**High-speed motion control camera robot arm**

**Who needs it and why**
- Film and commercial studios shooting products, food and stunts with high-speed cameras.
- They need one fast camera move, repeated exactly, take after take.
- We build 12 a year, each ordered by one customer. This is a premium product: performance comes before cost, but no order can carry expensive tooling.

**What it must do**
- Six axes, carrying 16 kg at the tool face.
- Reach: 3.1 m from the turning axis to the wrist.
- Wrist heights from 0.5 m to 4 m above the floor.
- Swing at least 140° to each side.
- Tilt and roll the camera at 300°/s.
- Repeat a move within 1 mm at the lens.

**Where it works**
- Indoors, on level studio floors. Many hired studios forbid drilling: there, the camera must still sweep at 4.5 m/s at full reach.
- Where the floor may be drilled: 9 m/s.
- Floor platform no larger than 1.2 × 1.9 m.
- Whole rig no heavier than 2,300 kg, lifted by crane in one piece.

**Safety and service**
- People stand near it. A stop must slow the arm under control, and the arm must hold any pose with the power off.
- Moving cables wear. The arm's set must be changeable on site, with its plugs already fitted.

**What it connects to**
- Supply: 208 V three-phase. Amplifiers and console come in separate cases; our work ends at the sockets.
- Tool face: ISO 9409-1-50-4-M6.
- Camera: 3/8-16 screws.

# The design

## What the arm has to hold

I take the 16 kg as centred 200 mm from the tilt axis and 50 mm off the roll axis. With the arm stretched level, the shoulder (J2) carries, from estimated link masses, (68 × 0.5 + 42 × 1.2 + 23 × 2.3 + 3 × 3 + 16 × 3.16) × 9.81 = 1,930 N m; I use 2,000. The elbow (J3) carries about 700 N m. The stretched arm's inertia about the turning axis (J1) is roughly 440 kg m².

The links follow from the reach. J2 stands 145 mm ahead of J1, the lower arm is 1,150 mm, and the forearm 1,800 mm with a 200 mm offset: 145 + 1,150 + √(1,800² + 200²) = 3,106 mm.

## Main choices

| Question | Chosen | Rejected | Why it loses |
|---|---|---|---|
| Standing undrilled | 1,005 kg of ballast plates | Same rig without them | 1,055 kg × 9.81 × 0.56 m = 5.8 kN m; an emergency stop needs about 8.1 |
| Height | 933 mm pedestal | Robot directly on the deck | Wrist tops out at 3.6 m |
| Shoulder weight | Motor carries it | Tail weight on a 0.6 m arm | 2,000 / (9.81 × 0.6) = 340 kg more to swing |
| J2 motor | 4.5 kW | 3 kW, as on J1 and J3 | 9.8 × 141 × 0.85 = 1,170 N m; cannot hold the arm |
| Wrist motors | In the wrist | At the elbow, with shafts through the forearm | Two long nested shafts would have to share the 23 mm passage with the camera's cable |

## A platform that stays down

The deck is 1,200 × 1,720 × 20 mm, on four 18 mm plates. Epoxy and sixteen M12 screws make them one slab 92 mm thick. The feet stand at ±560 mm. Counting only 2,060 kg, the rig resists 2,060 × 9.81 × 0.56 = 11.3 kN m.

Standing free, J1 to J3 are held to half speed and to their brakes' torque. If every brake drops in the worst pose, I estimate 8.1 kN m, or 72% of that moment, is used. A 1,070 mm deck with its feet at ±495 mm would be 160 kg lighter, but would leave only 12%, too thin beside people. Full speed and peak torque put about 14.5 kN m on the floor, so that mode needs four M16 floor anchors. The excess is 3.2 / 1.12 = 2.9 kN, shared by two anchors of 12 kN each. A wired loop through the anchors must be closed before the controller frees full speed.

The pedestal is sized for stiffness: 14.5 kN m gives only about 5 MPa at its narrow end, 462 mm square with 10 mm walls.

## Six drives

Rated torque is motor torque through the gearing at 80 to 85%, or the reducer's rating if lower.

| Axis | Holding, N m | Rated / peak, N m | Speed, °/s | Gearing |
|---|---|---|---|---|
| J1 | 0 | 1,170 / 3,500 | 200 | spur pair, hollow cycloidal, 147:1 |
| J2 | 2,000 | 2,570 / 7,700 | 200 | cycloidal, 141:1 |
| J3 | 700 | 1,000 / 2,690 | 255 | cycloidal, 121:1 |
| J4 forearm | 31 | 63 / 137 | 315 | spur pair, hollow strain wave, 112:1 |
| J5 tilt | 31 | 52 / 107 | 350 | belt, strain wave, 100:1 |
| J6 roll | 8 | 29 / 56 | 400 | belt, mitre pair, strain wave, 80:1 |

J1 reaches full speed in 3.49 / (3,500 / 440) = 0.44 s. Its spur pair sits ahead of the reducer, so 0.16 mm of tooth play becomes 0.16 / 90 / 49 × 3,100 = 0.11 mm at the wrist.

The reducers' own bearings carry J1, J2 and J3. At J4, a crossed roller bearing and a ball bearing stand 250 mm apart. In normal moves J3's peak torque bounds the forearm's bending in the lifting plane: 2,690 / 0.25 = 10.8 kN, against the roller bearing's 21.8 kN dynamic rating. A crash into J3's stop pin, at up to 27 kN, can raise that bound to (27 × 0.225 + 1.45) / 0.25 = 30 kN, against 35.8 static.

## Light links, heavy foot

Each kilogram at the elbow costs J2 11 N m, so the links beyond the shoulder are aluminium. Base and turret are iron, because their weight helps the rig stand.

| Pieces | Material | Process |
|---|---|---|
| Deck, ballast | S235 | laser cut, drilled, tapped |
| Pedestal | S235 | cut, bent, welded; top milled afterwards |
| Base, turret | ductile iron | sand cast, milled |
| Lower arm, elbow housing, forearm tube, wrist fork, tilt housing | A356, T6 | sand cast, machined |
| Spindle | 7075-T6 | turned |
| Spur gears | 16MnCr5 | hobbed, case-hardened, ground |
| Guide tubes, trunnion, bevel shaft, tool flange | C45 | turned |
| Motor plate, motor slides, wrist covers, camera plate | 6061-T6 | milled |
| Window, side and tray covers | 5052 | laser cut |
| Rear cover, harness drum | PA12 | powder printed |

At twelve a year, sand casting gives hollow links without a metal die. It asks for 1.5° of draft, 3 mm of stock on machined faces and windows that support the cores. The forearm is a 100 mm tube with a 7 mm wall: 2,690 N m / 44,500 mm³ = 60 MPa, and about 135 in a crash. In normal moves the neck at the elbow hub is the hardest-worked casting, at an estimated 90 MPa locally in a peak pan. Its fatigue life at that stress is still to be worked out, and its walls thickened if that falls short; it also needs strain gauges on the first arm.

Twenty-four M12 screws hold the lower arm to J2. At 40 kN each and 0.15 friction they carry 24 × 40 × 0.15 × 0.098 = 14 kN m, against 7.7.

## When a move runs past its end

J2 and J3 end on soft steel pins in rubber sleeves. The pins are meant to bend before the castings yield, then are knocked out from behind and replaced. At their highest loads I estimate 100 MPa in J2's dog and 150 in J3's seat, against a yield of about 165 for sand-cast A356-T6. That is too close at J3's seat: it needs a finer stress sum before release, or thicker walls. A J2 pin folds at about 52 kN at minimum yield, and at up to about 80 kN in stronger bar. The rear end of J2 has room for only 4° of crash travel, so the controller halves the speed there. J1's pins are a last resort and cannot absorb a full-speed pan: 440 × 3.49² / 2 = 2.7 kJ. So the controller's safe limit first slows J1 to 30°/s. That leaves 440 × 0.52² / 2 = 60 J. The pins are as thick as J2's and fold at no less than 52 kN, so they take it in 60 / (52,000 × 0.19) = 0.006 rad, under half a degree.

## Cables that can be changed

J1 turns round a fixed tube with a 52 mm bore, and the base harness rises through it. J2 and J3 have their motors on the axis, so the arm harness runs outside, in conduit where it crosses those two joints. It passes no closed hole and comes off with its plugs on. At J3 it winds onto a printed drum. The conduit's tightest bend is about R108, against R104 allowed, which is a thin margin: the loop must be tried through J3's whole range, and its guides enlarged if it bends tighter. The forearm has its own harness, through J4 and the tube.

Motors, reducers, bearings, seals, connectors, conduit fittings, levelling feet and the lifting frame are bought.

## Building and servicing

1. Stack, bond and screw the platform; bolt on the pedestal.
2. Join turret, J1 reducer and base on the bench, then bolt them on.
3. Add the J1 motor, J2 drive and lower arm.
4. Hang the complete elbow, then add forearm and wrist.
5. Lay in the harnesses, fill with grease and set the zeros by the marks.

The J4 motor comes out rearward once the rear lid is off.

## Check against the brief

- **16 kg:** met; every axis holds it at rated torque with the load centred as assumed. J5 reaches its rating at 52 / (16 × 9.81) = 0.33 m from its axis.
- **Reach 3.1 m:** met, 3,106 mm.
- **Wrist 0.5 to 4 m:** met. With the lower arm level and the forearm 50° down, the wrist is at 1.575 + 0.2 × cos 50° − 1.8 × sin 50° = 0.32 m; stretched upright, it is at 4.54 m.
- **Swing ±140°:** met, ±160°.
- **Tilt and roll 300°/s:** met, 350 and 400°/s; heavy loads far from the flange take longer to reach speed.
- **Repeat within 1 mm:** to be tested.
- **4.5 m/s undrilled:** the drive gives 5.4 m/s; the 28% tipping margin is to be tested.
- **9 m/s anchored:** the drive gives 10.8 m/s; to be tested on anchors. With 16 kg hanging square to the arm, J5 needs 16 × 9² / 3.1 × 0.2 = 84 N m of its 107 N m peak. At 10.8 m/s it would need 120, so that speed is for lighter or closer loads.
- **Platform:** met, 1.20 × 1.72 m.
- **Mass:** met, 2,207 kg; to be weighed with the wrist brakes in.
- **One-piece lift:** to be tested. Three of four rings on upright slings carry 3 × 1.12 = 3.4 t, but the slings need a spreader to clear the arm, and the rig's centre of mass lies above the rings. Even with the whole arm upright, platform, pedestal, base with turret, and arm put it (1,350 × 0.06 + 280 × 0.56 + 294 × 1.32 + 136 × 2.65) / 2,060 − 0.11 = 0.37 m above them. Were the other 147 kg of the rig's 2,207 kg all as high as the arm, it would be (986 + 147 × 2.65) / 2,207 − 0.11 = 0.51 m. Lest it roll over, each rig comes with a rigid four-point frame for 3 t, 536 × 1,510 mm between its slings, with its hook 1 m above it. For the lift the lower arm stands upright and the forearm lies level along the deck, 3.03 m high, under the frame on its 3.2 m slings. These are adjustable to share the load: otherwise two opposite rings carry nearly all of the 2.21 t, on 2 × 1.12 = 2.24 t.
- **Controlled stop:** to be tested with the amplifiers; before release, that test must also set how early J1 begins to slow for its pins.
- **Hold without power:** missed at J5 and J6. Brakes give 3,450 N m at J2, 1,450 at J3 and at least 100 at each wrist axis, but J5 and J6 are held through their belts, so a broken belt lets go. Each needs a power-off brake behind its belt that also drops when the belt breaks, and is strong enough to stop the falling load. Its size and place are to be worked out; the wrist may grow.
- **Cable change:** met for the outside harness, missed for the forearm's. That one wears too, but its camera socket won't pass J4's 23 mm bore; the lead needs a slim plug inside the wrist, to be chosen and tried for passage. The base harness twists at J1; whether it passes the 52 mm tube with its motor plugs and the turret socket's inserts fitted isn't shown, and must be settled too. The model below has neither the slim plug nor the wrist brakes, and both hold up release. It also leaves out the lifting frame, which is bought.
- **208 V, tool face, camera screws:** met, with 200 V servos, four M6 threads on a 50 mm circle round a 31.5 mm recess, and two 3/8-16 screws.
- **Cost:** no figure set, not costed. Nothing needs a metal mould, but patterns and core boxes for the seven castings must be priced before the tooling can be called cheap.

One limit remains: with the camera plate rolled past a quarter turn, the controller must hold upward tilt to 105° instead of 120°, or the plate meets the fork.

design.py (build123d, millimetres) builds the pieces and their assembly, and ends with product, the parts list, where each made piece names the folder of its shop programs. Its other words: bodies: what moves as one, the first standing still; joins: how the copies of a body hold; joints: a tree, each at 0 in the pose drawn; couples: gears, screws, belts and cables; cables: drawn only; order: each copy with the way it comes from, and how far; show: about six seconds of the product at work; yearly: how many are made in a year; spec: the ratings, loads, sizes and flows of such a product; drives: what moves each axis; tools: tool points with their payload. Part 1 of 5:

FILE: design.py
"""Six-axis high-speed camera robot, 3.1 m reach, on a welded pedestal and a ballasted deck."""

import functools
import math
from typing import NamedTuple

from build123d import *


# ---------------------------------------------------------------- axes and pose
# Each link has a frame of its own: x forward, y to the left, z up when all axes stand at zero.
TOP_Z = 1035  # floor to the robot's foot
SHOULDER_X, SHOULDER_Z = 145, 540  # J1 to J2
ARM_L = 1150  # J2 to J3
ELBOW_RISE = 200  # J3 to the forearm's axis
FOREARM_L = 1800  # J3 to J5, along the forearm
TOOL_X = 105  # J5 to the tool face
PAN, LIFT, BEND, TIP = -59, -36, 71, 55
RANGES = {"J1": (-160, 160), "J2": (-105, 137), "J3": (-240, 80), "J4": (-270, 270), "J5": (-120, 105), "J6": (-360, 360)}
# With the camera plate rolled past a quarter turn, the controller's model of the tool holds J5 to -105.
OVERRUN = {"J2": (1, 2), "J3": (2, 2)}  # from each end of the range to its buffer

BASE = Pos(0, 0, TOP_Z)
TURRET = BASE * Rot(0, 0, PAN)
ARM = TURRET * Pos(SHOULDER_X, 0, SHOULDER_Z) * Rot(0, LIFT, 0)
ELBOW = ARM * Pos(0, 0, ARM_L) * Rot(0, BEND, 0) * Pos(0, 0, ELBOW_RISE)
WRIST = ELBOW * Pos(FOREARM_L, 0, 0)
TILT = WRIST * Rot(0, TIP, 0)
CAMERA = TILT * Pos(TOOL_X, 0, 0) * Rot(0, -90, 0)

# ---------------------------------------------------------------- shop sizes and screws
STOCK = 3  # on the machined faces of castings
DRAFT = 1.5  # of cast walls
LEAD = 0.6  # lead-in of bores and spigots
EDGE = 0.3  # cut edges that a hand meets are broken by this much
FIT, UNIT_FIT, LARGE_FIT = 0.07, 0.03, 0.05  # off the diameter of a spigot, of a motor's or a strain wave unit's, and of a cycloidal reducer's (the middle of H7/h7)
PRESS, DOWEL_GRIP = 0.06, 0.03  # on the diameter of a pressed tube, and off that of the hole for a pressed pin
SEAT, SMALL_SEAT = 0.03, 0.012  # a bearing's inner ring is this much tight on its journal: from 100 mm, and under that
FLOAT, END_GAP = 0.02, 1  # its outer ring slides in the bore; beside a crossed roller it also stands clear of the shoulder
DOWEL_SLOT = (0.02, 4)  # a slot that points at the spigot or pin that centres its joint is this much wider and longer than its dowel
DIAMOND = (0.35, 0.9)  # half diagonals, in diameters, of the rhombus that relieves the head of a diamond pin
SEAL_GRIP = 0.2  # on the rubber rim of a shaft seal
SET_SCREW, KEY_PLAY = 4, 0.3  # over a key
HOLD_D = 6.6  # drains and holding holes
MARK = (3, 1.5)  # zero marks: a pair lines up when its axis is at zero, and the encoder's count within that turn of the motor does the rest
PITCH = {3: 0.5, 4: 0.7, 5: 0.8, 6: 1, 8: 1.25, 10: 1.5, 12: 1.75, 16: 2, 20: 2.5}
CLEAR = {3: 3.4, 4: 4.5, 5: 5.5, 6: 6.6, 8: 9, 10: 11, 12: 13.5, 16: 17.5, 20: 22}
SINK = {4: 8, 5: 10, 6: 11, 8: 15, 10: 18, 12: 20, 16: 28, 20: 36}  # counterbores and spot faces
CAP_HEAD = {3: (5.5, 2.5), 4: (7, 3), 5: (8.5, 4), 6: (10, 5), 8: (13, 6), 10: (16, 8), 12: (18, 10), 16: (24, 14), 20: (30, 17)}  # diameter, key
BUTTON_HEAD = {4: (7.6, 2.5), 5: (9.5, 3), 6: (10.5, 4), 8: (14, 5)}
SUNK_HEAD = {12: (26.88, 8)}  # ISO 10642
CORD, GROOVE = 2, (2.7, 1.5)  # O-rings, and the width and depth of their grooves
BACKLASH = 0.08  # off the teeth of each gear
UP, DOWN = (Align.CENTER, Align.CENTER, Align.MIN), (Align.CENTER, Align.CENTER, Align.MAX)


def above(z, x=0, y=0):
    return Plane((x, y, z), (1, 0, 0), (0, 0, 1))


def below(z, x=0, y=0):
    return Plane((x, y, z), (1, 0, 0), (0, 0, -1))


def right(y, x=0, z=0):
    return Plane((x, y, z), (1, 0, 0), (0, -1, 0))


def left(y, x=0, z=0):
    return Plane((x, y, z), (1, 0, 0), (0, 1, 0))


def front(x, y=0, z=0):
    return Plane((x, y, z), (0, 1, 0), (1, 0, 0))


def rear(x, y=0, z=0):
    return Plane((x, y, z), (0, 1, 0), (-1, 0, 0))


def slanted(x, y, z, angle):
    """A face that looks to the left, turned by that angle toward the front."""
    return Plane((x, y, z), (*polar(1, -angle), 0), (*polar(1, 90 - angle), 0))


def polar(r, angle):
    return r * math.cos(math.radians(angle)), r * math.sin(math.radians(angle))


def outward(r, angle, z):
    """The upright face at radius r that looks away from the z axis."""
    return Plane((*polar(r, angle), z), (*polar(1, angle + 90), 0), (*polar(1, angle), 0))


def aside(r, angle, x):
    """The face at radius r that looks away from the x axis."""
    return Plane((x, *polar(r, angle)), (1, 0, 0), (0, *polar(1, angle)))


def round_j3(r, angle, y):
    """A place on the elbow housing."""
    x, z = polar(r, angle)
    return x, y, z - ELBOW_RISE


def circle(pcd, count, start=0.0):
    return [polar(pcd / 2, start + 360 * k / count) for k in range(count)]


def corners(x, y):
    return [(x, y), (-x, y), (-x, -y), (x, -y)]


def slope(height, angle=DRAFT):
    return height * math.tan(math.radians(angle))


class Screws(NamedTuple):
    """A set of like screws. face is the tapped face, looking toward the heads, which bear grip above it."""

    face: Plane
    spots: list
    d: int
    length: int
    grip: float
    kind: str = "ISO4762"
    washer: tuple = (0, 0, 0)  # bore, diameter, thickness; it is part of the grip

    @property
    def depth(self):
        """Of the full thread."""
        return math.ceil(self.length - self.grip + 1.5 * PITCH[self.d])

    @property
    def heads(self):
        return self.face.offset(self.grip)

    @property
    def seat(self):
        """What the washers lie on, or else the heads."""
        return self.heads.offset(-self.washer[2])

    @property
    def sink(self):
        return self.washer[1] + 1 if self.washer[1] else SINK[self.d]


class Dowels(NamedTuple):
    """Pins that clock a joint. Half of each is pressed into face, which looks toward the piece that slips over them."""

    face: Plane
    spots: list
    d: int
    length: int
    diamond: bool = False  # the free half bears only across the line to the spigot

    @property
    def depth(self):
        return self.length / 2


class Bulkhead(NamedTuple):
    """A heavy-duty rectangular socket that is screwed to a panel."""

    at: float
    flange: tuple  # width, length, thickness
    collar: tuple  # width, length, height
    opening: tuple  # in the panel
    holes: tuple  # from the middle
    screw: int
    contacts: list  # diameter, columns, rows


class Servo(NamedTuple):
    """A 200 V AC servo motor with brake and absolute encoder; the shaft points along z from the flange on z = 0."""

    frame: float
    flange: float
    pcd: float
    screw: int
    pilot: tuple  # diameter, height
    shaft: tuple  # diameter, length
    key: tuple  # width, radius over the key, from, to
    lengths: tuple  # stator, brake, encoder
    plug: tuple  # diameter, height
    end_screw: int


class Reducer(NamedTuple):
    """A closed reducer with its own output bearing; the flange stands on z = 0 and the output looks along z."""

    flange: tuple  # diameter, thickness
    body: float
    back: float  # body below the flange
    out: float  # output face
    out_d: float
    shaft: float  # diameter of the input where it runs
    ratio: int
    lid: float = 0  # a strain wave unit is closed at the back by a wall this thick

    @property
    def fit(self):
        return UNIT_FIT if self.lid else LARGE_FIT

    @property
    def core(self):
        """Radius of the output inside the case."""
        return min(self.out_d / 2, round(0.45 * self.body))

    @property
    def race(self):
        """Section of an output bearing."""
        return round(0.07 * self.body)

    @property
    def end(self):
        """Of the case."""
        return self.out - (3 if self.lid else 8)

    @property
    def races(self):
        """Where the output bearings begin: one crossed roller, or a pair of angular contact."""
        return [self.end - 2 - self.race] if self.lid else [6 - self.back, self.out - 34 - self.race]


# ---------------------------------------------------------------- motors and reducers
BIG = Servo(180, 18, 200, 12, (114.3, 6), (35, 79), (10, 20.5, 22, 76), (135, 45, 45), (30, 26), 10)  # 4.5 kW
MID = Servo(130, 14, 145, 8, (110, 6), (24, 55), (8, 15, 14, 52), (125, 42, 43), (26, 22), 8)  # 3 kW
SMALL = Servo(60, 7, 70, 4, (50, 3), (14, 28), (5, 9, 5, 27), (68, 24, 24), (14, 12), 0)  # 400 W
J1_UNIT = Reducer((330, 27), 270, 6, 125, 236, 108, 49)
J2_UNIT = Reducer((325, 27), 284, 30, 93, 245, 52, 141)
J3_UNIT = Reducer((244, 20), 206, 30, 65, 196, 38, 121)
J4_UNIT = Reducer((115, 9), 90, 27.5, 21, 76, 35, 80, 8)
J5_UNIT = Reducer((95, 6), 76, 0, 34, 62, 14, 100, 8)
J6_UNIT = Reducer((84, 7), 64, 28, 20, 56, 14, 80, 8)
PLUG = (12, 1.5, 10)  # taper grease plug DIN 906: thread, pitch, length
FACE_RING, J5_RING, J4_MOTOR_RING = 142, 54, 53  # bores of the O-rings on the J2 and J3 outputs, on J5's, and under the J4 motor
J4_RING = 13.5  # the O-ring of the J4 case lies ahead of its flange

# ---------------------------------------------------------------- harness fittings
# The arm's harness is made up on the bench with all its plugs, and is laid on from outside: it passes no closed hole.
CLIP, LOOM_CLIP, WRIST_CLIP, CLIP_T = (30, 26, 15, 6), (25, 24, 15, 6), (18, 16, 12, 5), 2  # P-clips: bore, screw to loop, width, screw
CLIP_RISE, LOOM_RISE, CLIP_NUT = CLIP[0] / 2 + CLIP_T, LOOM_CLIP[0] / 2 + CLIP_T, (8, 5.5)  # the wrist's clip has a captive nut
CONDUIT, CONDUIT_SEAT = 34.5, (35, 18)  # NW29, corrugated, round the harness where it crosses J2 and J3; the leads fill half of its 29 mm bore
HOLDER, HOLDER_RISE, HOLDER_FOOT, HOLDER_SPOTS = (44, 50), 23, (40, 15, 40, 8), [(-12, -32), (12, -32)]  # hinged; it locks the conduit's ribs and grips the leads. Foot: length, to each side, thickness
HOLDER_PAD, HOLDER_PAD_AT = (46, 61, 5), (0, (HOLDER_FOOT[1] - HOLDER_FOOT[2]) / 2)
HOUSING, HOUSING_FOOT, HOUSING_HOLES, HOOD_H = (43, 93, 72), (57, 117, 5), (22.5, 52.5), 66  # a connector of size 16B on the turret
GLAND, HOOD_GLAND = (34, 22, 38), (42, 40)  # diameter, length, and height on the housing
J4_CLAMP, J4_CLAMP_BORE = (100, 44, 12), 17  # split; it grips the wrist's leads where they begin to twist
COUPLING, COUPLING_HOLE, COUPLING_NUT, COUPLING_PLUG = (40, 1.5, 22), 41, (46, 5), (10, 38, 45)  # at the elbow: thread, pitch, length; across flats, height; foot, outlet's height, its reach
LUG_T, LUG_L = 1, 20  # of the earth lugs

# ---------------------------------------------------------------- deck and pedestal
DECK_W, DECK_L, DECK_R, DECK_T = 1200, 1720, 60, 20
BALLAST_T, BALLAST_N, FLOOR_GAP = 18, 4, 10
DECK_Z = FLOOR_GAP + BALLAST_N * BALLAST_T  # underside of the deck
DECK_TOP = DECK_Z + DECK_T
NOTCH_DEPTH, NOTCH_R = 170, 20
NOTCHES = [(-610, 290), (0, 240), (610, 290)]  # middle and length; the feet stand in the outer ones
FEET = corners(512, 662)
FOOT_D, FOOT_T, FOOT_PCD = 150, 40, 124
LEVELLER, LOCK_NUT = (20, 80, 74), (30, 10)  # thread, pad, height over all; across flats, height
LEVELLER_OUT = DECK_W / 2 - LEVELLER[1] / 2 - FEET[0][0]  # it stands off the block's middle, its pad flush with the deck's edge
LIFTING_SPOTS, LIFTING_THREAD = corners(300, 290), 16  # for eye bolts in each plate of ballast
ANCHORS, ANCHOR_THREAD = corners(560, 530), 16  # holes for floor anchors, beside the feet
RINGS = corners(268, 755)
RING_L, RING_W, RING_WIRE, RING_SPAN = 85, 66, 10, 34
FOOT_PLATE, FOOT_PLATE_T, FOOT_PLATE_R, FOOT_OPENING = 670, 20, 30, 300
TOP_PLATE, TOP_PLATE_T, TOP_PLATE_R, TOP_OPENING = 520, 30, 30, 220
WALL_Z = DECK_TOP + FOOT_PLATE_T
WALL_H = TOP_Z - TOP_PLATE_T - WALL_Z
WALL_BOTTOM, WALL_TOP, WALL_T, WALL_R = 570, 462, 10, 16  # R: inside of the bent corners
LEAN = math.atan((WALL_BOTTOM - WALL_TOP) / 2 / WALL_H)
RIB_BOTTOM, RIB_TOP, RIB_T = 110, 60, 12

# Deck and ballast are blasted and bonded with structural epoxy into one slab, 92 thick, which rocks on its feet at 1.2e8 N m/rad or more.
# The bolts press the joints while they cure, and keep the feet and the pedestal from peeling the deck off.
BALLAST_SPOTS = corners(565, 430) + corners(400, FEET[0][1]) + corners(565, 790) + corners(300, 150)
BALLAST_BOLTS = Screws(above(FLOOR_GAP + BALLAST_T), BALLAST_SPOTS, 12, 90, DECK_T + (BALLAST_N - 1) * BALLAST_T, "ISO10642")  # flush in the deck
FOOT_SPOTS = circle(FOOT_PCD, 3, 90)
FOOT_SCREWS = Screws(above(DECK_Z), [(x + u, y + v * math.copysign(1, y)) for x, y in FEET for u, v in FOOT_SPOTS], 12, 40, DECK_T)
RING_SCREWS = Screws(above(DECK_TOP), [(x + u * RING_SPAN / 2, y) for x, y in RINGS for u in (-1, 1)], 8, 20, 5, "ISO7380")
PEDESTAL_WASHER = (17, 30, 3)
PEDESTAL_BOLTS = Screws(above(DECK_TOP), corners(308, 250) + corners(250, 308), 16, 40, FOOT_PLATE_T + PEDESTAL_WASHER[2])

# ---------------------------------------------------------------- base
BASE_FOOT, BASE_FOOT_T, BASE_FOOT_R, BASE_R, BASE_H, BASE_WALL = 430, 27, 22, 173, 225, 18
BASE_RIB_X, BASE_RIB_Y, BASE_RIB_H = 145, 196, 165
RIB_EYE, RIB_EYES = 16, [(-148, 140), (148, 140)]  # a hole through each rib
BOX_X, BOX_W, BOX_H, BOX_WALL = -350, 260, 215, 13
CABLE_WAY, CABLE_WAY_SIZE = rear(-BASE_R - 2, 0, 52), (130, 66)  # from the box to the J1 bore
ENTRY, ENTRY_BORE = (164, 64, 12), 48  # a split frame that grips the harness there
BASE_FLOOR = (100, 130)  # under and upper side of the floor that carries J1
CARRIER_PILOT = (100, 6)
DRAINS = circle(272, 8, 22.5)
J1_OUTLET, OUTLET_BORE = left(171, 0, 115), 10.5  # J1's old grease leaves down through the carrier and out through the floor
OUTLET_DEPTH, OUTLET_WAY, OUTLET_R, OUTLET_RING = 111, 8, 66, 10
PANEL, PANEL_SIZE, PANEL_T = rear(BOX_X, 0, 108), (244, 196), 6
HATCH, HATCH_SIZE, HATCH_T = left(132, -286, 116), (116, 156), 3  # battery cover
# J1's pins are a last resort and are renewed after a crash: the safe limit of the controller has slowed the axis to 30 degrees a second before they meet.
STOP_R, STOP_PIN, STOP_SUNK = 190, (30, 60), 28  # 9 degrees past each end of J1's range a pin under the turret meets its like on the base
STOP, STOP_SLEEVE, STOP_WALL = above(BOX_H, -STOP_R), (29, 40, 30), 15  # the base's pin wears a rubber sleeve
# The buffers of J2 and J3 are pins of mild steel in the same sleeve. They bend in a crash, long before a casting yields, and are then knocked out from behind and renewed.
# J2's gives way at 53 to 81 kN (100 MPa in the dog): with the brake it takes 580 J, half speed, in 2 degrees, and 2,330 J, full speed, in 8. The safe limit halves the speed near the rear end, where there is room for 4.
# J3's gives way at 18 to 27 kN (150 MPa in its seat): with the brake it takes 1,030 J, full speed, in 10 degrees.
J2_BUFFER, J3_BUFFER = (42, 40), (60, 85)  # length in the seat and out of it
BUFFER_D, BUFFER_FREE, BUFFER_FACE, KNOCK_OUT = STOP_PIN[0] - DOWEL_GRIP + PRESS, 29.8, 66, 10
STOP_LUG_W, STOP_LUG_FLOOR, BUFFER_CORE = 70, 10, STOP_PIN[0] - 2 * STOCK
CAM_X, CAM_D, CAM_SEAT, CAM_TOP = -240, 26, 218, 252  # the datum post under J1's switch
# Motors and signals have sockets of different sizes, so that their plugs can't be swapped.
POWER_SOCKET = Bulkhead(-52, (90, 165, 6), (90, 130, 34), (82, 120), (35, 74), 6, [(7, (-28, -12), range(-45, 46, 18)), (2.5, (12, 20, 28), range(-42, 43, 12)), (7, (0,), (52,))])  # size 48B
SIGNAL_SOCKET = Bulkhead(30, (43, 113, 5), (43, 94, 28), (35, 86), (16, 51.5), 4, [(2, range(-10, 11, 4), range(-33, 34, 6))])  # size 16B
SOCKETS, SOCKET_DEPTH = (POWER_SOCKET, SIGNAL_SOCKET), 15
USER_SOCKET, USER_AT = (20, 1.5, 8), (78, -45)  # thread, pitch, length
ANCHOR_SOCKET, ANCHOR_AT = (16, 1.5, 8), (78, 45)  # for the switches that sense the floor anchors
BOARD, BOARD_T, BOARD_AT, BOARD_HOLES, STANDOFF, STANDOFF_D = (70, 44), 1.6, (0, 30), corners(30.5, 17.5), 8, 4.2
BOARD_PLUGS = [(-20, -8), (-6, -8), (20, -8)]  # cells, spare cells, encoders
PACK, PACK_AT, PACK_HOLES = (56, 36, 20), (0, -28), [(-35, 0), (35, 0)]  # two AA lithium cells in a holder

BASE_BOLTS = Screws(above(0), corners(188, 188) + corners(105, 190), 20, 50, 25)
CARRIER_SCREWS = Screws(below(BASE_FLOOR[1]), circle(180, 12, 15), 16, 55, 28)
CAM_SCREW = Screws(above(CAM_SEAT, CAM_X), [(0, 0)], 8, 40, CAM_TOP - CAM_SEAT - 9)
PANEL_SCREWS = Screws(PANEL, corners(112, 88) + [(0, 88), (0, -88), (112, 0), (-112, 0)], 5, 14, PANEL_T, "ISO7380")
HATCH_SCREWS = Screws(HATCH, corners(50, 69) + [(50, 0), (-50, 0)], 5, 12, HATCH_T, "ISO7380")
POWER_SCREWS, SIGNAL_SCREWS = [Screws(PANEL.offset(PANEL_T), [(s.at + u, v) for u, v in corners(*s.holes)], s.screw, 12, s.flange[2]) for s in SOCKETS]
ENTRY_SCREWS = Screws(CABLE_WAY, [(-74, 0), (74, 0)], 6, 20, ENTRY[2])
EARTH_SCREW = Screws(rear(CABLE_WAY.origin.X, -20, 114), [(0, 0)], 6, 10, LUG_T)
HATCH_INSIDE = right(HATCH.origin.Y, HATCH.origin.X, HATCH.origin.Z)
BOARD_SPOTS = [(BOARD_AT[0] + u, BOARD_AT[1] + v) for u, v in BOARD_HOLES]
BOARD_SCREWS = Screws(HATCH_INSIDE.offset(STANDOFF - HATCH_T), BOARD_SPOTS, 3, 6, BOARD_T)
PACK_SCREWS = Screws(HATCH_INSIDE, [(PACK_AT[0] + u, PACK_AT[1] + v) for u, v in PACK_HOLES], 3, 6, 3)
BASE_DOWELS = Dowels(above(0), [(0, -195), (0, 195)], 12, 30)
CENTRING_DOWEL, CLOCKING_DOWEL = [BASE_DOWELS._replace(spots=[spot]) for spot in BASE_DOWELS.spots]  # the base has a round hole for the first and a slot for the second
CARRIER_DOWEL = Dowels(below(BASE_FLOOR[1]), [(105, 0)], 10, 24)

# ---------------------------------------------------------------- turret
J1_SEAT = below(BASE_FLOOR[1] + J1_UNIT.out)
PLATE_Z, PLATE_R, PLATE_TOP = J1_SEAT.origin.Z, 205, 290
DRUM_R, DRUM_TOP = 122, 325
CHAMBER_R, CHAMBER_TOP, PINION_ROOM = 100, 307, 38
J1_MODULE, J1_TEETH, J1_ANGLE = 2, (90, 30), 125
J1_CENTRES = J1_MODULE * sum(J1_TEETH) / 2
J1_PAD_Z = 335
J1_MOTOR = Plane((*polar(J1_CENTRES, J1_ANGLE), J1_PAD_Z), (*polar(1, J1_ANGLE - 90), 0), (0, 0, -1))
J1_GEAR_Z, J1_GEAR_W, J1_GEAR_BORE, J1_GEAR_RECESS, J1_SLEEVE = 281, 20, 72, 110, 80
J1_PINION_W, J1_PINION_HUB, END_WASHER = 24, (40, 25), (8.4, 32, 5)
J1_TUBE, J1_TUBE_FLANGE, J1_TUBE_TOP = (60, 52), (92, 5), 335
J1_TUBE_Z = BASE_FLOOR[1] - CARRIER_PILOT[1]
J1_SEAL, J1_TUBE_RING = (60, 80, 8), 20  # the lip seal at the tube's top, and the height of the O-ring at its foot
TUBE_BUSH, BUSH_GRIP = (70, 7, 10), 0.3  # rounds the tube's lip: diameter, how far it is pushed on, height over the lip
TRAY_ANGLES, TRAY_R, TRAY_TOP, TRAY_COVER_T = (168, 296), (131, 196), 322, 12
SWITCH, SWITCH_SIZE, SWITCH_LEAD = outward(212, 220, 297), (30, 62, 36), 6.6
ZERO_ANGLE = 291
ZERO_MARK, ZERO_SIZE = outward(208, ZERO_ANGLE, 297), (30, 58, 3)
BASE_MARK = outward(168.2, ZERO_ANGLE, BASE_H - 6)  # under the zero plate's notch
J2_SEAT = right(-75, SHOULDER_X, SHOULDER_Z)
J2_MOTOR = right(-5, SHOULDER_X, SHOULDER_Z)
HOUSING_R = 168
NECK = [(280, 48, 196, 96), (325, 52, 204, 86), (365, 48, 232, 84), (405, 38, 262, 82), (440, 26, 280, 70)]  # z, rear, front, left side
NECK_RIGHT, NECK_WALL = -71, 18
CHEEK_R, CHEEK_ANGLES, CHEEK_Y = (146, 165), (-42, 13), (70, 94)  # guards the J2 motor in front
TURRET_HOLDS = [polar(186, angle) for angle in (50, 80, 158, 200, 267, 325)]  # it is screwed to the mill's table by these
TURRET_GATE = PLATE_R - 2  # the flat where the gate is milled off
LUG = (165, 276, 84)  # carries the stop pin: from, to, width
LUG_POST, LUG_POST_SIZE = above(PLATE_Z + 22, 248, 18), (16, 30)
J2_STOP_R = 205  # a dog on the lower arm meets two buffers on the turret
J2_DOG, J2_DOG_SIZE = left(-80, 0, J2_STOP_R), (50, 50)
J2_STOP_LEAD = math.degrees(math.asin((J2_DOG_SIZE[0] + 2 + STOP_SLEEVE[1]) / 2 / J2_STOP_R))
J2_STOP_ANGLES = [90 - end - side * (more + J2_STOP_LEAD) for end, more, side in zip(RANGES["J2"], OVERRUN["J2"], (-1, 1))]
J2_STOPS = [right(-60, SHOULDER_X + x, SHOULDER_Z + z) for x, z in (polar(J2_STOP_R, angle) for angle in J2_STOP_ANGLES)]
TURRET_MARK = above(SHOULDER_Z + HOUSING_R - 0.5, SHOULDER_X, -68)  # J2
EYES, EYE_Y, EYE_Z, EYE, EYE_TURN = (-88, 88), -46, 694, (16, 27), -55
NECK_CLAMP = rear(36, 50, 374)  # carries the clip of the J1 and J2 leads
TURRET_SOCKET = left(-8, 21, 590)  # the arm's harness parts from the base's here
WELL, WELL_DRAIN = above(298, 156, 6.5), left(100, 156, 302)  # lightens the root of the neck

J1_CASE_SCREWS = Screws(J1_SEAT, circle(300, 12, 10), 12, 35, 14)
J1_GEAR_SCREWS = Screws(above(J1_GEAR_Z), circle(90, 6), 6, 25, 13)
J1_TUBE_SCREWS = Screws(below(J1_TUBE_Z), circle(80, 4, 45), 5, 16, J1_TUBE_FLANGE[1])
J1_MOTOR_SCREWS = Screws(Plane(J1_MOTOR.origin, J1_MOTOR.x_dir, (0, 0, 1)), circle(MID.pcd, 4, 45), MID.screw, 30, MID.flange)
J1_PINION_SCREW = Screws(J1_MOTOR.offset(MID.shaft[1]), [(0, 0)], MID.end_screw, 25, 1 + END_WASHER[2])
J2_CASE_SCREWS = Screws(J2_SEAT, circle(304, 16), 12, 45, J2_UNIT.flange[1])
J2_MOTOR_SCREWS = Screws(left(J2_MOTOR.origin.Y, SHOULDER_X, SHOULDER_Z), circle(BIG.pcd, 4, 45), BIG.screw, 35, BIG.flange)
J2_INPUT_SCREW = Screws(J2_MOTOR.offset(BIG.shaft[1]), [(0, 0)], BIG.end_screw, 80, 60)
TRAY_SCREWS = Screws(above(TRAY_TOP), [polar(186, a) for a in (178, 250, 284)], 6, 20, TRAY_COVER_T, "ISO7380")
SWITCH_SCREWS = Screws(SWITCH, [(0, -17), (0, 17)], 5, 45, SWITCH_SIZE[2])
ZERO_SCREWS = Screws(ZERO_MARK, [(0, -17), (0, 17)], 5, 12, ZERO_SIZE[2], "ISO7380")
CLAMP_SCREW = Screws(NECK_CLAMP, [(0, 0)], CLIP[3], 12, CLIP_T)
TURRET_SOCKET_SCREWS = Screws(TURRET_SOCKET, corners(*HOUSING_HOLES), 5, 16, HOUSING_FOOT[2])
TURRET_PLUGS = [above(DRUM_TOP, *polar(75, 230)), left(J2_MOTOR.origin.Y - 6, SHOULDER_X, SHOULDER_Z + 112)]  # the grease inlets of J1 and J2

# ---------------------------------------------------------------- lower arm
ARM_MID = -172  # the casting's parting
ARM_W, ARM_CORNERS, ARM_WALL = 182, (26, 16), 12
ARM_FROM, ARM_TO = 215, 1000  # the box between the two necks
ARM_OUTER = [(ARM_FROM, -236), (640, -236), (745, -256), (ARM_TO, -256)]  # z, y
ARM_INNER = [(ARM_FROM, -106), (520, -106), (820, -154), (ARM_TO, -154)]
PANEL_W, PANEL_RISE, PANEL_FROM, GUSSET_FROM = 120, 5, 240, 838  # the raised panels on its outer side
PANEL_HOLLOW = 100  # the core follows the raised panel over this width, so that the wall stays even
HUB_R, HUB_FACE, HUB_FLOOR, HUB_RECESS = 135, -205, -198, 123
SKIRT_R, SKIRT_EDGE, SKIRT_BORE = 156, -118, 146
ELBOW_R, ELBOW_FACE, ELBOW_RECESS, ELBOW_NECK_TOP = 108, -200, 100, 1078
ELBOW_LIP, ELBOW_BLEND = 18, 25  # a lip closes each pocket of the neck, and runs into the hub with this radius
ELBOW_WEB = 30  # the hub is hollowed to this inside its seat
ARM_GATE = 2 - SKIRT_R  # the flat where the gate is milled off
ARM_PILOT = 4  # depth of the recesses that centre the reducers' outputs
J2_FACE = J2_SEAT.origin.Y - J2_UNIT.out
J3_SEAT = right(-95, 0, -ELBOW_RISE)
J3_FACE = J3_SEAT.origin.Y - J3_UNIT.out
WINDOWS, WINDOW, WINDOW_COVER, WINDOW_COVER_T = [left(-103, 0, 310), left(-150, 0, 826)], (70, 90), (112, 132), 3
ARM_PAD, ARM_PAD_SIZE = left(-100, -5, 528), (70, 26)  # carries a clip and the arm's earth
ARM_HOLDERS = [slanted(0, -72, 420, 40), slanted(-58, -102, 590, 10)]  # the J2 loop ends at the first, and the J3 loop starts at the second
ARM_REST, ARM_REST_SIZE = left(-56, -30, 445), (26, 26, 4)  # a flat beside the first, on which the casting lies while its outer side is milled
HORN, HORN_R, HORN_T, HORN_H, HORN_ANGLES = right(-72, -29, 710), 100, 10, 72, (-84, -15)  # a rib that the J3 loop is drawn round when the arm folds
J3_STOP_R, J3_STOP_ANGLE = 225, 90 + sum(RANGES["J3"]) / 2  # a buffer on the elbow housing runs into a notch in either edge of the arm, whose whole box takes the blow
J3_STOP_X, J3_STOP_Z = polar(J3_STOP_R, J3_STOP_ANGLE - RANGES["J3"][1] - OVERRUN["J3"][1])
J3_NOTCH_SIZE, J3_NOTCH_DEPTH = (70, 78, 12), 30
J3_NOTCHES = [right(ARM_INNER[-1][1] - J3_NOTCH_DEPTH, side * (J3_STOP_X + (J3_NOTCH_SIZE[0] - STOP_SLEEVE[1]) / 2), ARM_L + J3_STOP_Z + 9) for side in (-1, 1)]
ARM_MARKS = [J2_DOG.shift_origin((0, J2_DOG.origin.Y, J2_STOP_R - 12)), rear(-ELBOW_R, ARM_MID + 10, ARM_L)]  # J2 and J3

SHOULDER_SPOTS = [polar(r, group + k * step) for group in (90, 210, 330) for r, step, ks in ((108, 14, range(-2, 3)), (82, 20, range(-1, 2))) for k in ks]
# Where a screw of class 12.9 carries a link of cast aluminium, a hardened washer keeps the pressure under 240 MPa: 40 kN on the M12, 45 on the M10, 28 on the M8, 15 on the M6, 6.7 on the M4.
SHOULDER_SCREWS = Screws(right(J2_FACE), SHOULDER_SPOTS, 12, 40, 18, washer=(13, 20, 2))
ELBOW_SCREWS = Screws(right(J3_FACE, 0, ARM_L), circle(172, 12), 10, 45, 30, washer=(10.5, 20, 2))
SHOULDER_DOWEL = Dowels(SHOULDER_SCREWS.face, [polar(95, 150)], 12, 30)
ELBOW_DOWEL = Dowels(ELBOW_SCREWS.face, [polar(86, 15)], 10, 24)
WINDOW_SPOTS = corners(44, 54)
WINDOW_SCREWS = [Screws(face, WINDOW_SPOTS, 5, 12, WINDOW_COVER_T, "ISO7380") for face in WINDOWS]
ARM_CLIP_SCREW = Screws(ARM_PAD, [(-15, 0)], LOOM_CLIP[3], 12, CLIP_T)
ARM_HOLDER_SCREWS = [Screws(face, HOLDER_SPOTS, 6, 16, HOLDER_FOOT[3]) for face in ARM_HOLDERS]
ARM_EARTH_SCREW = Screws(ARM_PAD, [(15, 0)], 6, 10, LUG_T)
ARM_PLUGS = [right(HUB_FLOOR, 0, -52), right(ELBOW_FACE, 0, ARM_L - 40)]

# ---------------------------------------------------------------- elbow housing
BARREL_R, BARREL_NOSE_R, BARREL_REAR, BARREL_FRONT = 99, 92, -20, 324
REAR_W, REAR_H, REAR_MID, REAR_R = 164, 172, 14, 12  # outline of the rear cover and of its flange
REAR_END, REAR_WALL, REAR_PLAY, REAR_DROP = -190, 3, 0.3, (-45, -105, 34)  # it deepens behind the J3 ring: from, to, by
RING_R, RING_HOLDS = 124, [polar(112.5, angle) for angle in (150, 210, 270, 330)]  # it is screwed to the mill's table by these
J3_MOTOR = right(-35, 0, -ELBOW_RISE)
SIDE, SIDE_SIZE, SIDE_T = right(-95, 194, -60), (180, 124), 3  # cover of the box under the barrel
PADS, PAD_Z = (30, 150), 107  # two pads for accessories
J4_SEAT = front(31)
J4_BULKHEAD = J4_SEAT.origin.X + J4_UNIT.flange[1]
J4_FACE = J4_SEAT.origin.X + J4_UNIT.out
J4_INPUT, J4_BORE = (42, 33.5), 29  # diameter and place of the input end
J4_MODULE, J4_TEETH = 1.5, (42, 30)
J4_CENTRES = J4_MODULE * sum(J4_TEETH) / 2
J4_GEAR_W, J4_GEAR_RIM, J4_PINION_W, J4_PINION_HUB = 12, 2, 14, (30, 10)
MOTOR_PLATE_T, PLATE_SPIGOT, PLATE_RECESS = 10, (148, 6), 70  # the spigot sets J4's centre distance and seals its gear room
J4_MOTOR = front(BARREL_REAR - MOTOR_PLATE_T, 0, J4_CENTRES)
J4_TUBE, J4_TUBE_L, J4_TUBE_COLLAR, J4_TUBE_SEAT, J4_TUBE_SEAL = (27, 23), 100, (36, 3), 28, (27, 37, 7)
J4_BEARING, J4_BEARING_X, J4_SEAL = (100, 150, 24), 282, (140, 160, 13)
SPINDLE_END, SPINDLE_R, SPINDLE_BORE, SPINDLE_WEB, SPINDLE_PILOT = 330, 44, 68, 10, (48, 6)
REAR_SOCKET = left(REAR_W / 2 - REAR_WALL, -135, -45)  # the forearm's harness parts from the arm's here
LID, LID_SIZE, LID_OPENING, INSERT = rear(REAR_END, 0, REAR_MID - REAR_DROP[2] / 2), (148, 190), (112, 180), (5, 8)  # the J4 motor comes out here
# The J3 loop winds onto a drum as the arm folds, and unrolls ahead of the arm as it opens. It stays 40 clear of the buffer, and never bends under R108.
DRUM, DRUM_Y, DRUM_WALL, DRUM_ANGLES = (127, 132, 152), (-97, -150), 3, (98, 308)  # radii of bore, track and lips
DRUM_TAB, TAB_ANGLES = (28, 34, 4), (180, 240, 300)
DRUM_TABS = [Plane(round_j3(RING_R + 4, angle, -78), (0, -1, 0), Vector(round_j3(1, angle, 0)) + (0, 0, ELBOW_RISE)) for angle in TAB_ANGLES]  # pads on the ring
WRAP_R, WRAP_END = DRUM[1] + CONDUIT / 2, 96  # the holder's mouth
ELBOW_HOLDER = Plane(right(-100, 0, -ELBOW_RISE).location * Rot(0, 0, WRAP_END) * Pos(WRAP_R, -HOLDER[1] / 2) * Rot(0, 0, 90))
ELBOW_PLUGS = [left(J3_MOTOR.origin.Y - 5, 0, -ELBOW_RISE - 85), *[aside(BARREL_R, angle, 24) for angle in (45, -45)]]  # J3's grease inlet, J4's inlet and outlet
J3_STOP = right(J3_SEAT.origin.Y, polar(J3_STOP_R, J3_STOP_ANGLE)[0], polar(J3_STOP_R, J3_STOP_ANGLE)[1] - ELBOW_RISE)
DRUM_MARK, ELBOW_MARK = right(DRUM_Y[1], -DRUM[1] - 8, -ELBOW_RISE), left(BARREL_NOSE_R, BARREL_FRONT - 6)  # J3 and J4

J3_CASE_SCREWS = Screws(J3_SEAT, circle(225, 12, 15), 10, 40, J3_UNIT.flange[1])
J3_MOTOR_SCREWS = Screws(left(J3_MOTOR.origin.Y, 0, -ELBOW_RISE), circle(MID.pcd, 4, 45), MID.screw, 30, MID.flange)
J3_INPUT_SCREW = Screws(J3_MOTOR.offset(MID.shaft[1]), [(0, 0)], MID.end_screw, 60, 45)
J4_CASE_SCREWS = Screws(rear(J4_BULKHEAD), circle(102, 8, 22.5), 4, 20, J4_UNIT.flange[1])
J4_GEAR_SCREWS = Screws(rear(J4_SEAT.origin.X - J4_INPUT[1]), circle(35.5, 6), 3, 16, J4_GEAR_W)
SPINDLE_SCREWS = Screws(front(J4_FACE), circle(57, 8), 5, 20, SPINDLE_WEB)
MOTOR_PLATE_SCREWS = Screws(rear(BARREL_REAR, 0, REAR_MID), corners(67, 71), 6, 20, MOTOR_PLATE_T)
J4_MOTOR_SCREWS = Screws(rear(J4_MOTOR.origin.X, 0, J4_CENTRES), circle(SMALL.pcd, 4, 45), SMALL.screw, 16, SMALL.flange)
REAR_SCREWS = [Screws(side(s * (REAR_W / 2 - REAR_WALL - REAR_PLAY), BARREL_REAR - MOTOR_PLATE_T / 2, REAR_MID), [(0, -45), (0, 45)], 4, 12, REAR_WALL + REAR_PLAY, "ISO7380") for side, s in ((left, 1), (right, -1))]
LID_SCREWS = Screws(LID, corners(65, 80), 4, 10, REAR_WALL, "ISO7380")
RING_CLIP_SCREWS = [Screws(face, [(0, 0)], LOOM_CLIP[3], 16, DRUM_TAB[2] + CLIP_T) for face in DRUM_TABS]  # they hold the drum too
ELBOW_HOLDER_SCREWS = Screws(ELBOW_HOLDER, HOLDER_SPOTS, 6, 16, HOLDER_FOOT[3])
J4_CLAMP_SCREWS = Screws(rear(J4_MOTOR.origin.X), [(-42, 0), (42, 0)], 4, 20, J4_CLAMP[2])
SIDE_SCREWS = Screws(SIDE, [(-78, -52), (80, -52), (80, 52), (-20, 52)], 5, 12, SIDE_T, "ISO7380")
# No pin is pressed into a strain wave unit, whose bearing would take the force: it is pressed into the piece that the unit drives, and slips into the unit.
SPINDLE_DOWEL = Dowels(rear(J4_FACE), [polar(28.5, -22.5)], 5, 10, diamond=True)

# ---------------------------------------------------------------- forearm
ROOT_X, ROOT_T, GUSSET_END, GUSSET_T = SPINDLE_END, 18, 475, 14
TUBE_R, TUBE_WALL = 50, 7
COLLAR_X, COLLAR_R, COLLAR_T, COLLAR_FLARE = 1245, 64, 20, (26, 70)  # the tube flares into the collar: length, radius
TUBE_SPIGOT, SPIGOT_GAP = (100, 5), 1.5  # at both ends; its tip stays as cast, clear of the recess's floor
ROOT_SEAT, COLLAR_SEAT = (14, 28, 6), (32, 19, 3.5)  # milled seats of the screws: length, width, corner
TUBE_MARK = left(BARREL_NOSE_R, ROOT_X + 6)  # J4
TUBE_PADS, TUBE_PAD, TUBE_PAD_RISE = (655, 1075), (44, 22, 8), 4  # for the clips of a camera loom; they stand as far into the bore, so that their holes stay blind
TUBE_PAD_HOLES, TUBE_PAD_THREAD = [(x + u, 0) for x in TUBE_PADS for u in (-12, 12)], (5, 8)
ROOT_SCREWS = Screws(front(ROOT_X), circle(124, 8, 22.5), 8, 30, 17.6, washer=(8.4, 16, 1.6))
ROOT_DOWEL = Dowels(ROOT_SCREWS.face, [(62, 0)], 8, 16)

# ---------------------------------------------------------------- wrist, about J5
FORK_X = COLLAR_X - FOREARM_L
FORK_R, FORK_Y, FORK_GAP, FORK_CROTCH, FORK_WALL = 53, 54, 45, -100, 10
COVER_REAR, COVER_TAPER, COVER_H, COVER_ROOF, COVER_WALL, COVER_EDGE = -390, 35, 34, 4, 4.5, 12
COVER_STEP = (13, 6)  # the last of its depth lies further in
GASKET_W, GASKET_T, GASKET_SEAT, COVER_LUG_R = 3, 2, 1.4, 7  # a rebate in the cover lets its gasket be squeezed by 30%, inside the screws
FORK_WINDOW = (-365, -128, 63)  # from, to, height
BELT_PITCH, BELT_W, PULLEY_TEETH, PULLEY_Y, PULLEY_HUB, PULLEY_FACE = 5, 9, 24, 58, (26, 8), 11  # HTD 5M
PULLEY_R, PULLEY_FLANGE, BELT_T = PULLEY_TEETH * BELT_PITCH / 2 / math.pi - 0.572, (42, 1.5), 1.74  # over the teeth
J5_CENTRES, J6_CENTRES = 165, 290
J5_MOTOR, J6_MOTOR = left(FORK_Y, -J5_CENTRES), right(-FORK_Y, -J6_CENTRES)
SLIDE, SLIDE_T, SLIDE_TRAVEL = (76, 82), 5, (6, 3)  # slotted motor plates: in to lay the belt on, out to take it up
J5_SEAT = right(FORK_Y + J5_UNIT.flange[1])
J5_FACE = J5_SEAT.origin.Y - J5_UNIT.out
TILT_R, TILT_Y, NOSE_R = 46, 43, 42.5
J6_SEAT = front(73)
J6_FACE = J6_SEAT.origin.X + J6_UNIT.out
TILT_BORE, TILT_WEB, MITRE_ROOM = 56, 9, 34
TRUNNION_T, TRUNNION_PILOT, TRUNNION_LIP, TRUNNION_END = 7, 7, (44, 3), -57
TRUNNION_Y = TRUNNION_T - TILT_Y
J5_BEARING, SHAFT_BEARING, SHAFT_SEAL, SHIM = (40, 62, 12), (10, 22, 6), (12, 19, 5), (10, 14, 1)
MITRE_MODULE, MITRE_TEETH, MITRE_FACE, MITRE_BACK, MITRE_HUB = 1.5, 20, 7, 31, 22
SHAFT_D, SHAFT_FROM, SHAFT_TO, KEY, KEY_DEPTH, KEYS_AT = 10, 12, 80, (3, 3, 10), 1.8, (25, 64)
SHAFT_PLAY = 0.2  # the outer bearing of the bevel shaft floats by this; the inner one takes the thrust of the gears
KEY_R = SHAFT_D / 2 - KEY_DEPTH + KEY[1]
TILT_PLUGS = [above(TILT_R, 0, -10), below(-TILT_R, 0, -10)]  # grease inlet and outlet of the mitre gears
FORK_MARK, TILT_MARKS = above(FORK_R, 0, (FORK_GAP + FORK_Y) / 2), [above(TILT_R, 0, TILT_Y - 5), left(NOSE_R, J6_SEAT.origin.X - 6)]  # J5; J5 and J6
WRIST_SOCKET = left(57, -455)
WRIST_CLAMP = right(24.5, -505, -WRIST_CLIP[1])  # inside the neck; from here to the elbow the leads twist with J4
TOOL_SPIGOT = (30, 2)
TOOL_D, TOOL_PILOT, TOOL_PCD, DOWEL = 63, (31.5, 6), 50, (6, 12)  # ISO 9409-1-50-4-M6
DOWEL_AT = polar(TOOL_PCD / 2, 45)
MOUNT_X, MOUNT_W, MOUNT_T = (-137, 72), 130, 15  # camera plate
MOUNT_SPIGOT = 4  # it stands this far into the tool flange's recess
CAMERA_X, CAMERA_W, CAMERA_H, LENS_D, LENS_SEAT, LENS_END = (-135, 25), 136, 140, 112, 46, 78
LENS_MOUNT = (54, 68, 2)  # PL mount: throat, flange and its thickness
CAMERA_SPOTS, CAMERA_SLOT, CAMERA_THREAD = [(-60, 0), (-110, 0)], (-122, -50, 10), (9.525, 25.4 / 16, 25.4 * 7 / 8)  # slot: from, to, width; 3/8-16 UNC x 7/8
CAMERA_DEPTH, CAMERA_WASHER = 7, (10.3, 20.6, 1.6)  # the screws stand 5.6 out of the plate (ISO 1222)

COLLAR_SCREWS = Screws(rear(FORK_X), circle(114, 8, 22.5), 6, 35, COLLAR_T + 1.6, washer=(6.4, 12, 1.6))
J5_CASE_SCREWS = Screws(left(FORK_Y), circle(86, 8, 22.5), 4, 14, J5_UNIT.flange[1])
CARRIER_RING_SCREWS = Screws(right(-FORK_Y), circle(86, 4, 45), 4, 14, J5_UNIT.flange[1])
WRIST_MOTOR_SCREWS = [Screws(side(s * FORK_Y, -x), circle(SMALL.pcd, 4, 45), SMALL.screw, 12, SMALL.flange) for side, s, x in ((right, 1, J5_CENTRES), (left, -1, J6_CENTRES))]
SLIDE_SCREWS = [Screws(face, corners(26, 36.5), 4, 12, SLIDE_T) for face in (J5_MOTOR, J6_MOTOR)]
COVER_SCREWS = [Screws(face, [(x, z) for x in (-335, -228, -106, -28) for z in (-47.5, 47.5)], 4, 35, 28) for face in (left(FORK_Y), right(-FORK_Y))]

WRIST_CLIP_SCREW = Screws(left(WRIST_CLAMP.origin.Y, WRIST_CLAMP.origin.X, WRIST_CLAMP.origin.Z), [(0, 0)], WRIST_CLIP[3], 40, WRIST_SOCKET.origin.Y - WRIST_CLAMP.origin.Y)
TILT_SCREWS = Screws(right(J5_FACE), circle(44, 8, 22.5), 4, 12, 5.3, washer=(4.3, 9, 0.8))
TRUNNION_SCREWS = Screws(right(TRUNNION_Y), circle(66, 4, 45), 4, 12, 2.8)
J6_CASE_SCREWS = Screws(J6_SEAT, circle(74, 8, 22.5), 4, 16, J6_UNIT.flange[1])
TOOL_SCREWS = Screws(front(J6_FACE), circle(44, 8, 22.5), 4, 14, 7)
MOUNT_SCREWS = Screws(front(TOOL_X), circle(TOOL_PCD, 4), 6, 16, 8)
COLLAR_DOWEL = Dowels(COLLAR_SCREWS.face, [(57, 0)], 6, 16)
TILT_DOWEL = Dowels(left(J5_FACE), [(22, 0)], 4, 8, diamond=True)
TOOL_DOWEL = Dowels(rear(J6_FACE), [polar(22, 135)], 4, 8, diamond=True)


# ---------------------------------------------------------------- features that many pieces share
def outline(points, plane=Plane.XY):
    """A polygon on a plane. A third number rounds that corner, or chamfers it if it is negative."""
    with BuildSketch(mode=Mode.PRIVATE) as shape:
        Polygon(*[p[:2] for p in points], align=None)
        for x, y, size in [p for p in points if len(p) > 2]:
            corner = shape.vertices().sort_by_distance((x, y, 0))[0]
            fillet(corner, size) if size > 0 else chamfer(corner, -size)
    return plane * shape.sketch


def slab(width, height, r, plane=Plane.XY, x=0, y=0):
    """A rectangle with round corners on a plane."""
    return outline([(x + u, y + v, r) for u, v in corners(width / 2, height / 2)], plane)


def turned(points, plane=Plane.XY, mode=Mode.ADD):
    """Revolves the section (radius, height) about the plane's normal."""
    revolve(outline(points, Plane(plane.origin, plane.x_dir, -plane.y_dir)), Axis(plane.origin, plane.z_dir), mode=mode)


def raised(sketch, plane, height, mode=Mode.ADD):
    extrude(sketch, height, dir=plane.z_dir, mode=mode)


def pad(plane, width, height, r, rise, sunk, mode=Mode.ADD):
    """A drafted pad that stands rise above the plane and reaches sunk below it."""
    more = slope(rise + sunk, 3)
    loft([slab(width + 2 * more, height + 2 * more, r + more, plane.offset(-sunk)), slab(width, height, r, plane.offset(rise))], mode=mode)


def boss(plane, d, rise, sunk):
    turned([(0, -sunk), (d / 2 + slope(rise + sunk, 3), -sunk), (d / 2, rise), (0, rise)], plane)


def drilled(plane, spots, d, depth):
    with Locations(plane):
        with Locations(*spots):
            Cylinder(d / 2, depth, align=DOWN, mode=Mode.SUBTRACT)


def bored(plane, d, depth, lead=LEAD):
    """A bore with a lead-in."""
    turned([(0, 0), (d / 2 + lead, 0), (d / 2, -lead), (d / 2, -depth), (0, -depth)], plane, Mode.SUBTRACT)


def faced(plane, d):
    """Takes the stock off a round face."""
    drilled(plane.offset(2 * STOCK), [(0, 0)], d, 2 * STOCK)


def tapped(screws, face=None, through=0):
    drilled(face or screws.face, screws.spots, screws.d, through or screws.depth)


def cleared(screws, heads=None, sink=0):
    """Clearance holes from the plane that the heads or their washers bear on, with counterbores of that depth above it."""
    heads = heads or screws.seat
    drilled(heads, screws.spots, CLEAR[screws.d], screws.grip - screws.washer[2])
    if sink:
        drilled(heads.offset(sink), screws.spots, screws.sink, sink)


def pinned(dowels, face=None):
    drilled(face or dowels.face, dowels.spots, dowels.d - DOWEL_GRIP, dowels.depth)


def slipped(dowels, face=None):
    """The blind holes of the piece that lies on face."""
    drilled((face or dowels.face).offset(dowels.depth + 1), dowels.spots, dowels.d, dowels.depth + 1)


def dowel_slot(dowel):
    """The outline, on its face, of a slot that lets a dowel clock a joint and leaves the centring to the spigot."""
    (x, y), = dowel.spots
    return slot(dowel.face, dowel.d + DOWEL_SLOT[1], dowel.d + DOWEL_SLOT[0], x, y, math.degrees(math.atan2(y, x)))


def slotted(dowel):
    """The blind slot of the piece that lies on the dowel's face."""
    raised(dowel_slot(dowel), dowel.face, dowel.depth + 1, Mode.SUBTRACT)


def marked(*faces):
    for face in faces:
        drilled(face.offset(1), [(0, 0)], MARK[0], MARK[1] + 1)


def grooved(d, z, plane=Plane.XY):
    """For an O-ring round a spigot."""
    turned([(d / 2 + u, z + v) for u, v in corners(GROOVE[1], GROOVE[0] / 2)], plane, Mode.SUBTRACT)


def face_grooved(bore, plane):
    """For an O-ring in a face."""
    turned([((bore + CORD) / 2 + u, v) for u, v in corners(GROOVE[0] / 2, GROOVE[1])], plane, Mode.SUBTRACT)


def lozenge(plane, half, low, high, mid, r, high_r=0):
    """A box section from low to high whose two sides lean in from their widest at mid."""
    a, b = half - slope(mid - low), half - slope(high - mid)
    return outline([(a, low, r), (half, mid), (b, high, high_r or r), (-b, high, high_r or r), (-half, mid), (-a, low, r)], plane)


def eased(rows, at):
    """The value of rows (place, value) at that place, on a curve that flows through them."""
    for (a, u), (b, v) in zip(rows, rows[1:]):
        if at <= b:
            t = max(at - a, 0) / (b - a)
            return u + (v - u) * t * t * (3 - 2 * t)
    return rows[-1][1]


def pegged(plane, d, length, mode=Mode.ADD):
    """A round shank that reaches length below the plane, with a chamfered tip."""
    turned([(0, 0), (d / 2, 0), (d / 2, -length, -min(d / 8, LEAD)), (0, -length)], plane, mode)


def hexagon(plane, flats, height, mode=Mode.ADD):
    with BuildSketch(mode=Mode.PRIVATE) as shape:
        RegularPolygon(flats / 2, 6, major_radius=False)
    raised(plane * shape.sketch, plane, height, mode)


def slot(plane, length, width, x=0, y=0, turn=0):
    """A slot with round ends, length over all."""
    with BuildSketch(mode=Mode.PRIVATE) as shape:
        with Locations((x, y)):
            SlotOverall(length, width, rotation=turn)
    return plane * shape.sketch


def keyway(width, r, start, end):
    """In a hub on the z axis, on the side of +x; it clears a key that reaches radius r."""
    with Locations((0, 0, start)):
        Box(r + KEY_PLAY, width, end - start, align=(Align.MIN, Align.CENTER, Align.MIN), mode=Mode.SUBTRACT)


def tooth_angle(module, teeth, r):
    """Half the thickness, in radians, of an involute tooth of 20 degrees at radius r."""
    pitch, involute = module * teeth / 2, lambda a: math.tan(a) - a
    base = pitch * math.cos(math.radians(20))
    return (math.pi * module / 2 - BACKLASH) / (2 * pitch) + involute(math.radians(20)) - involute(math.acos(min(base / r, 1)))


def toothed(module, teeth, plane=Plane.XY):
    """A spur gear's outline, with a tooth on +x."""
    pitch, step = module * teeth / 2, 360 / teeth
    flank = [(r, math.degrees(tooth_angle(module, teeth, r))) for r in (pitch - 0.9 * module, pitch, pitch + module)]
    arcs = []
    for middle in (k * step for k in range(teeth)):
        rising, falling = ([polar(r, middle + side * half) for r, half in flank] for side in (-1, 1))
        tip = [rising[-1], polar(pitch + module, middle), falling[-1]]
        root = [falling[0], polar(pitch - 1.25 * module, middle + step / 2), polar(flank[0][0], middle + step - flank[0][1])]
        arcs += [Edge.make_three_point_arc(*points) for points in (rising, tip, falling[::-1], root)]
    return plane * Face(Wire(arcs))


# ================================================================ deck and pedestal
def ballast_outline():
    side = [(DECK_W / 2, -DECK_L / 2, DECK_R)]
    for y, length in NOTCHES:
        inner = DECK_W / 2 - NOTCH_DEPTH
        side += [(DECK_W / 2, y - length / 2, NOTCH_R), (inner, y - length / 2, NOTCH_R), (inner, y + length / 2, NOTCH_R), (DECK_W / 2, y + length / 2, NOTCH_R)]
    side.append((DECK_W / 2, DECK_L / 2, DECK_R))
    return outline(side + [(-x, -y, r) for x, y, r in side])


def ballast(hole):
    raised(ballast_outline(), Plane.XY, BALLAST_T)
    drilled(above(BALLAST_T), BALLAST_BOLTS.spots, hole, BALLAST_T)
    drilled(above(BALLAST_T), LIFTING_SPOTS, LIFTING_THREAD, BALLAST_T)


def make_ballast_plate():
    with BuildPart() as plate:
        ballast(CLEAR[BALLAST_BOLTS.d])
    return plate.part


def make_bottom_plate():
    """The lowest plate of ballast is tapped for the bolts."""
    with BuildPart() as plate:
        ballast(BALLAST_BOLTS.d)
    return plate.part


def make_deck():
    top = above(DECK_T)
    with BuildPart() as deck:
        raised(slab(DECK_W, DECK_L, DECK_R), Plane.XY, DECK_T)
        for screws in (RING_SCREWS, PEDESTAL_BOLTS):
            tapped(screws, top, DECK_T)
        cleared(FOOT_SCREWS, top)
        drilled(top, ANCHORS, CLEAR[ANCHOR_THREAD], DECK_T)
        with Locations(*[(x, y, DECK_T) for x, y in BALLAST_BOLTS.spots]):
            CounterSinkHole(CLEAR[BALLAST_BOLTS.d] / 2, SUNK_HEAD[BALLAST_BOLTS.d][0] / 2, DECK_T, 90)
    return deck.part


FOOT_SECTION = [(0, 0), (FOOT_D / 2, 0, -1), (FOOT_D / 2, FOOT_T, -1), (0, FOOT_T)]


def make_foot_block():
    """Tapped right through, so that it serves either way up."""
    with BuildPart() as block:
        turned(FOOT_SECTION)
        drilled(above(FOOT_T), FOOT_SPOTS, FOOT_SCREWS.d, FOOT_T)
        drilled(above(FOOT_T), [(LEVELLER_OUT, 0)], LEVELLER[0], FOOT_T)
    return block.part


def make_levelling_foot():
    thread, pad_d, height = LEVELLER
    with BuildPart() as foot:
        turned([(0, 0), (pad_d / 2, 0), (pad_d / 2, 8, 3), (18, 18), (thread / 2, 18), (thread / 2, height, -1), (0, height)])
        with BuildSketch(above(18)):
            RegularPolygon(15, 6, major_radius=False)
        extrude(amount=12)
    return foot.part


def make_lock_nut():
    flats, height = LOCK_NUT
    with BuildPart() as nut:
        hexagon(Plane.XY, flats, height)
        turned([(0, 0), (flats / 2, 0), (flats / 2 + 5, 4), (flats / 2 + 5, height - 4), (flats / 2, height), (0, height)], mode=Mode.INTERSECT)
        drilled(above(height), [(0, 0)], LEVELLER[0], height)
    return nut.part


def make_ring_saddle():
    width, foot = RING_W - 2 * RING_WIRE - 8, RING_SCREWS.grip
    hump = RING_WIRE / 2 + 4
    with BuildPart() as saddle:
        raised(slab(RING_SPAN + 20, width, 6), Plane.XY, foot)
        raised(outline([(-hump, 0), (hump, 0), (hump, RING_WIRE + 4, 7), (-hump, RING_WIRE + 4, 7)], right(width / 2)), right(0), width)
        with Locations(right(0, 0, RING_WIRE / 2 + 0.2)):
            Cylinder(RING_WIRE / 2 + 0.1, width, mode=Mode.SUBTRACT)
        drilled(above(foot), [(-RING_SPAN / 2, 0), (RING_SPAN / 2, 0)], CLEAR[RING_SCREWS.d], foot)
    return saddle.part


def make_lashing_ring():
    half, z = (RING_W - RING_WIRE) / 2, RING_WIRE / 2 + 0.2
    path = outline([(0, -half, 8), (RING_L, -half, half - 1), (RING_L, half, half - 1), (0, half, 8)], above(z)).wire()
    with BuildPart() as ring:
        with BuildSketch(right(0, 0, z)):
            Circle(RING_WIRE / 2)
        sweep(path=path)
    return ring.part


def foot_opening():
    return slab(FOOT_OPENING, FOOT_OPENING, 60)


def make_pedestal_foot():
    with BuildPart() as plate:
        raised(slab(FOOT_PLATE, FOOT_PLATE, FOOT_PLATE_R), Plane.XY, FOOT_PLATE_T)
        raised(foot_opening(), Plane.XY, FOOT_PLATE_T, Mode.SUBTRACT)
        cleared(PEDESTAL_BOLTS, above(FOOT_PLATE_T))
    return plate.part


def make_pedestal_top():
    with BuildPart() as plate:
        raised(slab(TOP_PLATE, TOP_PLATE, TOP_PLATE_R), Plane.XY, TOP_PLATE_T)
        drilled(above(TOP_PLATE_T), [(0, 0)], TOP_OPENING, TOP_PLATE_T)
        tapped(BASE_BOLTS, above(TOP_PLATE_T), TOP_PLATE_T)
        pinned(BASE_DOWELS, above(TOP_PLATE_T))
    return plate.part
